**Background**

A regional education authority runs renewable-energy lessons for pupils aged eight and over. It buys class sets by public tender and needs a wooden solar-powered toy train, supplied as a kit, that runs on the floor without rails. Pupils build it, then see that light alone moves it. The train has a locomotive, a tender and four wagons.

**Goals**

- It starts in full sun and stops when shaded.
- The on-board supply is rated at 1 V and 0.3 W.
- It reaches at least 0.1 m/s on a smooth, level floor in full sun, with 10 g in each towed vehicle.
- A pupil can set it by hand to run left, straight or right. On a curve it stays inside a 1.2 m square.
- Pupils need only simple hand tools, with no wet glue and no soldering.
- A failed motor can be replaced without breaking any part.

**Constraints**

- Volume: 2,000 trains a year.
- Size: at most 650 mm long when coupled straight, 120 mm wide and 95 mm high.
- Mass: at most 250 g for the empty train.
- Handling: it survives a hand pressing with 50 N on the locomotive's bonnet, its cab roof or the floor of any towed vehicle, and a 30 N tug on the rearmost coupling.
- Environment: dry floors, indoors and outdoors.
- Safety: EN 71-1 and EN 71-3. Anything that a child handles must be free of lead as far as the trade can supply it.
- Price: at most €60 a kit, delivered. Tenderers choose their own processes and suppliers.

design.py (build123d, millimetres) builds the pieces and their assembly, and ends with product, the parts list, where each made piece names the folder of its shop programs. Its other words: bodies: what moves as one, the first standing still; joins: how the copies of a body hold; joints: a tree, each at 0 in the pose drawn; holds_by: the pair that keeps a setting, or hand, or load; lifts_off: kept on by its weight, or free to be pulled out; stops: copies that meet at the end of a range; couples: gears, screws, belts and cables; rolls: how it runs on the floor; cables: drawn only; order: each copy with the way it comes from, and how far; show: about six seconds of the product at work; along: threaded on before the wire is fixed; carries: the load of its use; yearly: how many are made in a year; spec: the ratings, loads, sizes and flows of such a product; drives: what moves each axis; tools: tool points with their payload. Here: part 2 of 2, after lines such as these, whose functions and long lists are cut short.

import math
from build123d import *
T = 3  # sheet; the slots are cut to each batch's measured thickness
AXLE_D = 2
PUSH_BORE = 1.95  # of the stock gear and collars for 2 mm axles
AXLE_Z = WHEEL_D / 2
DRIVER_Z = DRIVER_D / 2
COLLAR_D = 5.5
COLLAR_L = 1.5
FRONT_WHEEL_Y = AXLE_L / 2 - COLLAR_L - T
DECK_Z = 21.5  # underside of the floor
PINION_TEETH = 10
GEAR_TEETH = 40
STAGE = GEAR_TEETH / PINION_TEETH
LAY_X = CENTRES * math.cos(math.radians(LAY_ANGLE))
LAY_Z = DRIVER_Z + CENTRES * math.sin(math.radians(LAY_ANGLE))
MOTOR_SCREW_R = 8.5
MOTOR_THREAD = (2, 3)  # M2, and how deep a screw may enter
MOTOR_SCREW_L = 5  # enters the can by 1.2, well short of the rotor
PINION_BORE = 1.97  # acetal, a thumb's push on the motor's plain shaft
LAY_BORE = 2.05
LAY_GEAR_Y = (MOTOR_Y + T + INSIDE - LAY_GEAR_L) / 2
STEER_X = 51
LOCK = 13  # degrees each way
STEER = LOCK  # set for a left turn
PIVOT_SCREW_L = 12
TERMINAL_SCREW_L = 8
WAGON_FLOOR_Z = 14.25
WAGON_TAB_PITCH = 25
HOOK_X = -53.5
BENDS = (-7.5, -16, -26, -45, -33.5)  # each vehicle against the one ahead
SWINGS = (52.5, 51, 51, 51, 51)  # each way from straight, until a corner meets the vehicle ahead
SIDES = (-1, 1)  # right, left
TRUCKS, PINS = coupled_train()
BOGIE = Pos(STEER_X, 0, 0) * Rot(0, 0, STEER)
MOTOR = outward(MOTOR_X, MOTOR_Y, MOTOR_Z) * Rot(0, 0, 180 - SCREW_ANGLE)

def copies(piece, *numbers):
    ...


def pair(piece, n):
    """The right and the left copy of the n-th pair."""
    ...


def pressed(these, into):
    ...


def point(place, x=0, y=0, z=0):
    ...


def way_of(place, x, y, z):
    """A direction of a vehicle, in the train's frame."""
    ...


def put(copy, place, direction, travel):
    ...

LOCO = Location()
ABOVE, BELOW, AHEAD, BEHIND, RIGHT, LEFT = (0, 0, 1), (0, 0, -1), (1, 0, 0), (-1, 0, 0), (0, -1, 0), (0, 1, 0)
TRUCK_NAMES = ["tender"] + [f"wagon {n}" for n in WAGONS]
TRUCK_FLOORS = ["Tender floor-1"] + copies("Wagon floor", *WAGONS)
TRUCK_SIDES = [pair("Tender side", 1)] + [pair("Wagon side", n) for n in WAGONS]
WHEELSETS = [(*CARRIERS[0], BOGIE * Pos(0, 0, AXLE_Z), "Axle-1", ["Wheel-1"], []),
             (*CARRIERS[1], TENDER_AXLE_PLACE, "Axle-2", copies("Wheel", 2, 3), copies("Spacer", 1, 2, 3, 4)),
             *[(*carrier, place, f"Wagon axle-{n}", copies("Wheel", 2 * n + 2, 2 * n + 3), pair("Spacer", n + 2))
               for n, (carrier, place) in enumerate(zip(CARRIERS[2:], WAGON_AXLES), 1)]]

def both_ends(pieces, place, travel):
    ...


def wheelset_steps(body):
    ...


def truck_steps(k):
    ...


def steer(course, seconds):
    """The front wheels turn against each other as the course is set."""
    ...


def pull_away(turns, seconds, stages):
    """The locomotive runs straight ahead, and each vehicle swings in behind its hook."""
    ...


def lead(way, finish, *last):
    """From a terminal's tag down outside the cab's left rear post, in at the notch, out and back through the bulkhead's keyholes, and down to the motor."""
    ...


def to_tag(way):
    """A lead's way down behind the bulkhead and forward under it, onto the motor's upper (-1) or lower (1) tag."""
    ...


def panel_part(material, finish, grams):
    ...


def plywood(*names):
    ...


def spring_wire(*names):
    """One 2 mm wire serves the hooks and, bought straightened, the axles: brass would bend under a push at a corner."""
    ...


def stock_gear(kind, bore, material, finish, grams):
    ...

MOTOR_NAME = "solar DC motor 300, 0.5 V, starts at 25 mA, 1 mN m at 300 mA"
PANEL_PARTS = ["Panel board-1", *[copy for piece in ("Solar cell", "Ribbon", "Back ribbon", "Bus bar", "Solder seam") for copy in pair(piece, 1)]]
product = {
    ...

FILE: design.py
    "pieces": {
        **plywood("Loco floor", "Loco side", "Front plate", "Rear plate", "Bulkhead", "Bonnet", "Chimney plate", "Chimney cross", "Roof",
                  "Motor plate", "Swivel", "Cheek", "Driving disc", "Wheel", "Loose wheel",
                  "Tender floor", "Tender side", "Wagon floor", "Wagon side", "Front wall", "Rear wall", "Hook block", "Spacer"),
        **spring_wire("Driving axle", "Axle", "Wagon axle", "Lay shaft", "Hook"),
        "Collar": {"bought": f"push-on collar for {AXLE_D} mm model axles, {COLLAR_D} x {COLLAR_L}, natural nylon", "material": "PA6", "finish": "clear", "grams": 0.035},
        "Thrust washer": {"bought": "ptfe washer M2, 2.2 x 5 x 0.8", "material": "ptfe", "finish": "white plastic", "grams": 0.0275},
        "Axle tube": {"folder": "axle_tube", "material": "aluminium 6061-T6", "finish": "aluminium"},
        "Pinion": stock_gear(f"pinion, {PINION_TEETH} teeth", PINION_BORE, "acetal (POM)", "white plastic", 0.09),
        "Lay gear": stock_gear(f"double gear, {GEAR_TEETH} and {PINION_TEETH} teeth", LAY_BORE, "PA6", "white plastic", 0.65),
        "Gear": stock_gear(f"spur gear, {GEAR_TEETH} teeth", PUSH_BORE, "acetal (POM)", "#e0323c plastic", 0.74),
        "Panel board": panel_part("fibreglass and epoxy", "#b98a45 plastic", 19.2),
        "Solar cell": panel_part("silicon", "#26222e plastic", 1.35),
        "Ribbon": panel_part("tinned copper", "tinned", 0.06),
        "Back ribbon": panel_part("tinned copper", "tinned", 0.03),
        "Bus bar": panel_part("copper", "#80501e plastic", 0.23),
        "Solder seam": panel_part("tin", "tinned", 0.03),
        "Adhesive pad": {"bought": "double-sided foam pad 30 x 10 x 1", "material": "foam", "finish": "white plastic", "grams": 0.05},
        "Terminal screw": {"bought": f"ISO7045 M3x{TERMINAL_SCREW_L}"},
        "Solder tag": {"bought": "solder tag M3, straight", "material": "brass, tinned", "finish": "tinned", "grams": 0.1},
        "Lock washer": {"bought": "spring lock washer M3, DIN 127 B, 3.1 x 6.2 x 0.8", "material": "zinc steel", "finish": "zinc steel", "grams": 0.11},
        "Wing nut": {"bought": "DIN315 M3"},
        "Motor": {"bought": MOTOR_NAME, "material": "steel", "finish": "zinc steel", "grams": 21.6,
                  "threads": [{"male": False, "d": MOTOR_THREAD[0], "pitch": 0.4, "from": [x, 0, 0], "to": [x, 0, -MOTOR_THREAD[1]]}
                              for x in (-MOTOR_SCREW_R, MOTOR_SCREW_R)]},
        "Motor shaft": {"bought": MOTOR_NAME, "material": "steel", "finish": "steel", "grams": 0.24},
        "Motor screw": {"bought": f"ISO7045 M2x{MOTOR_SCREW_L}"},
        "Motor washer": {"bought": "ISO7089 M2"},
        "Motor wave washer": {"bought": "DIN137 M2"},
        "Pivot screw": {"bought": f"ISO4017 M3x{PIVOT_SCREW_L}"},
        "Washer": {"bought": "ISO7089 M3"},
        "Wave washer": {"bought": "DIN137 M3"},
        "Lock nut": {"bought": "ISO10511 M3"},
    },
    "bodies": {
        "locomotive": ["Loco floor-1"],
        "rotor": ["Motor shaft-1", "Pinion-1"],
        "lay gear": ["Lay gear-1"],
        "driving axle": ["Driving axle-1", "Gear-1", *copies("Driving disc", 1, 2, 3, 4), *pair("Collar", 1), *pair("Thrust washer", 1)],
        "loose wheel": ["Loose wheel-1"],
        "bogie": ["Swivel-1", *pair("Cheek", 1), "Axle tube-1"],
        **{name: [TRUCK_FLOORS[k], *TRUCK_SIDES[k], f"Front wall-{k + 1}", f"Rear wall-{k + 1}", f"Hook-{k + 1}", f"Hook block-{k + 1}"]
           for k, name in enumerate(TRUCK_NAMES)},
        **{name: [rod, *wheels, *spacers] + (pair("Collar", 2) if carrier == "bogie" else []) for name, carrier, _, rod, wheels, spacers in WHEELSETS},
    },
    "joins": [
        *pressed(["Loco floor-1", "Rear plate-1", "Bulkhead-1", "Roof-1", "Front plate-1"], pair("Loco side", 1)),
        # The bonnet's fingers are a push fit in the sides' open notches too; only its grip on the chimney is listed
        *pressed(["Bonnet-1", "Loco floor-1", "Chimney cross-1"], ["Chimney plate-1"]),
        ["Loco floor-1", "Rear plate-1", "press"],
        *pressed(["Motor plate-1"], ["Loco floor-1", "Rear plate-1", "Bulkhead-1", "Lay shaft-1"]),
        *pressed(["Hook-6"], ["Rear plate-1", "Hook block-6"]),
        *[join for k in range(len(TRUCKS)) for join in pressed([f"Hook-{k + 1}"], [f"Rear wall-{k + 1}", f"Hook block-{k + 1}"])],
        ["Motor shaft-1", "Pinion-1", "press"],
        *pressed(["Driving axle-1"], ["Gear-1", *copies("Driving disc", 1, 2, 3, 4), *pair("Collar", 1)]),
        *pressed(pair("Cheek", 1), ["Swivel-1", "Axle tube-1"]),
        *pressed(["Axle-1"], pair("Collar", 2)),
        *[join for _, _, _, rod, wheels, _ in WHEELSETS for join in pressed([rod], wheels)],
        *[join for k, floor in enumerate(TRUCK_FLOORS) for join in pressed([floor], [*TRUCK_SIDES[k], f"Front wall-{k + 1}", f"Rear wall-{k + 1}"])],
        *[[pad_copy, other, "glue"] for pad_copy in pair("Adhesive pad", 1) for other in ("Roof-1", "Panel board-1")],
        # As the panel comes: its ribbons are soldered, and resin bonds cells and bus bars to the board
        *[[f"{one}-{n}", f"{other}-{n}", "solder"] for n in (1, 2)
          for one, other in (("Ribbon", "Solar cell"), ("Back ribbon", "Solar cell"), ("Solder seam", "Bus bar"))],
        *[[piece, "Panel board-1", "glue"] for piece in pair("Solar cell", 1) + pair("Bus bar", 1)],
    ],
    "joints": [
        {"name": "driving axle", "type": "hinge", "on": "locomotive", "moves": "driving axle", "at": [0, 0, DRIVER_Z], "axis": LEFT},
        {"name": "lay gear", "type": "hinge", "on": "locomotive", "moves": "lay gear", "at": [LAY_X, LAY_GEAR_Y, LAY_Z], "axis": LEFT},
        {"name": "motor", "type": "hinge", "on": "locomotive", "moves": "rotor", "at": point(MOTOR), "axis": LEFT},
        {"name": "steering", "type": "hinge", "on": "locomotive", "moves": "bogie", "at": [STEER_X, 0, DECK_Z], "axis": ABOVE,
         "range": [-LOCK - STEER, LOCK - STEER], "holds_by": ["Swivel-1", "Loco floor-1"]},
        # An eye lies loose over its hook, and also pitches and rolls a little; only its swing is a joint
        *[{"name": f"coupling {k + 1}", "type": "hinge", "on": (["locomotive"] + TRUCK_NAMES)[k], "moves": name, "at": PINS[k], "axis": ABOVE,
           "range": [-SWINGS[k] - BENDS[k], SWINGS[k] - BENDS[k]], "lifts_off": True} for k, name in enumerate(TRUCK_NAMES)],
        *[{"name": name, "type": "hinge", "on": carrier, "moves": name, "at": point(place), "axis": way_of(place, *LEFT)} for name, carrier, place, *_ in WHEELSETS],
        {"name": "loose wheel", "type": "hinge", "on": "front axle", "moves": "loose wheel", "at": point(BOGIE, 0, FRONT_WHEEL_Y, AXLE_Z), "axis": way_of(BOGIE, *LEFT)},
    ],
    "stops": [{"joint": "steering", "at": way * LOCK - STEER, "between": ["Swivel-1", side]} for way, side in zip(SIDES, pair("Loco side", 1))] + [
        {"joint": f"coupling {k + 1}", "at": way * SWINGS[k] - BENDS[k], "between": [side, (["Rear plate-1"] + TRUCK_FLOORS)[k]]}
        for k in range(len(TRUCKS)) for way, side in zip((1, -1), TRUCK_SIDES[k])],
    "couples": [{"follows": "lay gear", "drive": "driving axle", "ratio": -STAGE, "between": ["Lay gear-1", "Gear-1"]},
                {"follows": "motor", "drive": "lay gear", "ratio": -STAGE, "between": ["Pinion-1", "Lay gear-1"]}],
    # The panel's 300 mA give 1 mN m. Through 16 to 1, at 90% for the first mesh and 80% for the second with its axle, that is 11.5 mN m
    # at stall, a pull of 0.66 N. At half of it the motor makes 1200 rpm and the axle 75, which is 0.14 m/s.
    "drives": [{"joint": "driving axle", "by": ["Motor-1", "Motor shaft-1"], "rated": 0.0057, "peak": 0.0115, "speed": 450}],
    "rolls": {"along": AHEAD, "driven_by": "driving axle",
              "wheels": [["driving axle", *copies("Driving disc", 1, 2, 3, 4)], ["front axle", "Wheel-1", "Loose wheel-1"], ["tender axle", *WHEELSETS[1][4]]]},
    # One rail: the two cells in series give 1 V and 300 mA at the panel's terminals. The red lead runs from the front terminal to the
    # motor's upper tag, the black one from its lower tag to the rear terminal. There is no driver, switch or sensor: shade stops the train.
    "cables": [lead(1, "red plastic", *to_tag(-1)), lead(-1, "black plastic", *to_tag(1))],
    "order": [
        {"put": ["Loco floor-1"]},
        {"group": "bogie", "steps": [{"put": ["Swivel-1"]}, *[put(copy, LOCO, BELOW, 8) for copy in pair("Cheek", 1)]]},
        put("@bogie", LOCO, BELOW, 10),
        put("Washer-1", LOCO, BELOW, 15), put("Pivot screw-1", LOCO, BELOW, 25),
        put("Washer-2", LOCO, ABOVE, 10), put("Wave washer-1", LOCO, ABOVE, 10), put("Lock nut-1", LOCO, ABOVE, 10),
        # The maker builds the drive. The pinion goes on first, with the loose motor standing on its rear bearing, which takes the push
        {"group": "drive", "steps": [
            {"put": ["Motor plate-1"]}, put("Lay shaft-1", LOCO, LEFT, 8),
            {"group": "motor", "steps": [{"put": ["Motor-1", "Motor shaft-1"]}, put("Pinion-1", LOCO, LEFT, 8)]},
            put("@motor", LOCO, RIGHT, 12),
            *[{"put": pair(piece, 1), "from": LEFT, "travel": 10} for piece in ("Motor washer", "Motor wave washer", "Motor screw")],
            put("Lay gear-1", LOCO, LEFT, 15)]},
        # It drops into the open floor; rear plate, bulkhead and sides then shut it in, and pull off again to free it
        put("@drive", LOCO, ABOVE, 20),
        put("Rear plate-1", LOCO, BEHIND, 8), put("Bulkhead-1", LOCO, ABOVE, 20), put("Loco side-1", LOCO, RIGHT, 10),
        {"group": "gear shaft", "steps": [{"put": ["Driving axle-1"]}, put("Gear-1", LOCO, LEFT, 20)]},
        put("@gear shaft", LOCO, LEFT, 60),
        put("Loco side-2", LOCO, LEFT, 15), put("Front plate-1", LOCO, AHEAD, 10),
        put("Hook block-6", LOCO, BELOW, 12), put("Hook-6", LOCO, BEHIND, 20),
        # End play is set on 0.5 mm card, whatever the sheet's thickness: one slip on a locomotive's axle, one a side on the others, each axle centred
        *[step for pieces in (pair("Thrust washer", 1), copies("Driving disc", 1, 3), copies("Driving disc", 2, 4), pair("Collar", 1))
          for step in both_ends(pieces, LOCO, 12)],
        put("Axle tube-1", BOGIE, LEFT, 60), *wheelset_steps("bogie"), put("Loose wheel-1", BOGIE, LEFT, 12), *both_ends(pair("Collar", 2), BOGIE, 6),
        {"group": "bonnet", "steps": [{"put": ["Bonnet-1"]}, put("Chimney plate-1", LOCO, ABOVE, 35), put("Chimney cross-1", LOCO, ABOVE, 30)]},
        put("@bonnet", LOCO, ABOVE, 35),
        put("Roof-1", LOCO, ABOVE, 8),
        {"put": pair("Adhesive pad", 1), "from": ABOVE, "travel": 5},
        {"group": "panel", "steps": [
            {"put": PANEL_PARTS},
            *[{"put": pair(piece, 1), "from": side, "travel": 15}
              for piece, side in (("Terminal screw", ABOVE), ("Solder tag", BELOW), ("Lock washer", BELOW), ("Wing nut", BELOW))]]},
        put("@panel", LOCO, ABOVE, 15),
        *[step for k in range(len(TRUCKS)) for step in truck_steps(k)],
    ],
    "show": [steer(-LOCK, 0.8), steer(0, 0.5), *pull_away(4, 4.8, 8)],
    "tools": [{"on": floor, "at": point(place, -WAGON_TAB_PITCH + T, 0, WAGON_FLOOR_Z + T), "payload_kg": 0.01} for floor, place in zip(TRUCK_FLOORS, TRUCKS)],
    "carries": [{"on": [floor], "newtons": 0.1} for floor in TRUCK_FLOORS],
    "spec": {"grams": 215, "volts": 1, "watts": 0.3,
             # A child leans on the bonnet, the roof or a wagon, and tugs at a hook
             "loads": [*[{"on": copy, "newtons": 50, "way": BELOW} for copy in ("Bonnet-1", "Roof-1", "Wagon floor-4")],
                       {"on": "Hook-5", "newtons": 30, "way": way_of(TRUCKS[-1], *BEHIND), "at": point(TRUCKS[-1], HOOK_X, 0, WAGON_FLOOR_Z + T / 2)}]},
}
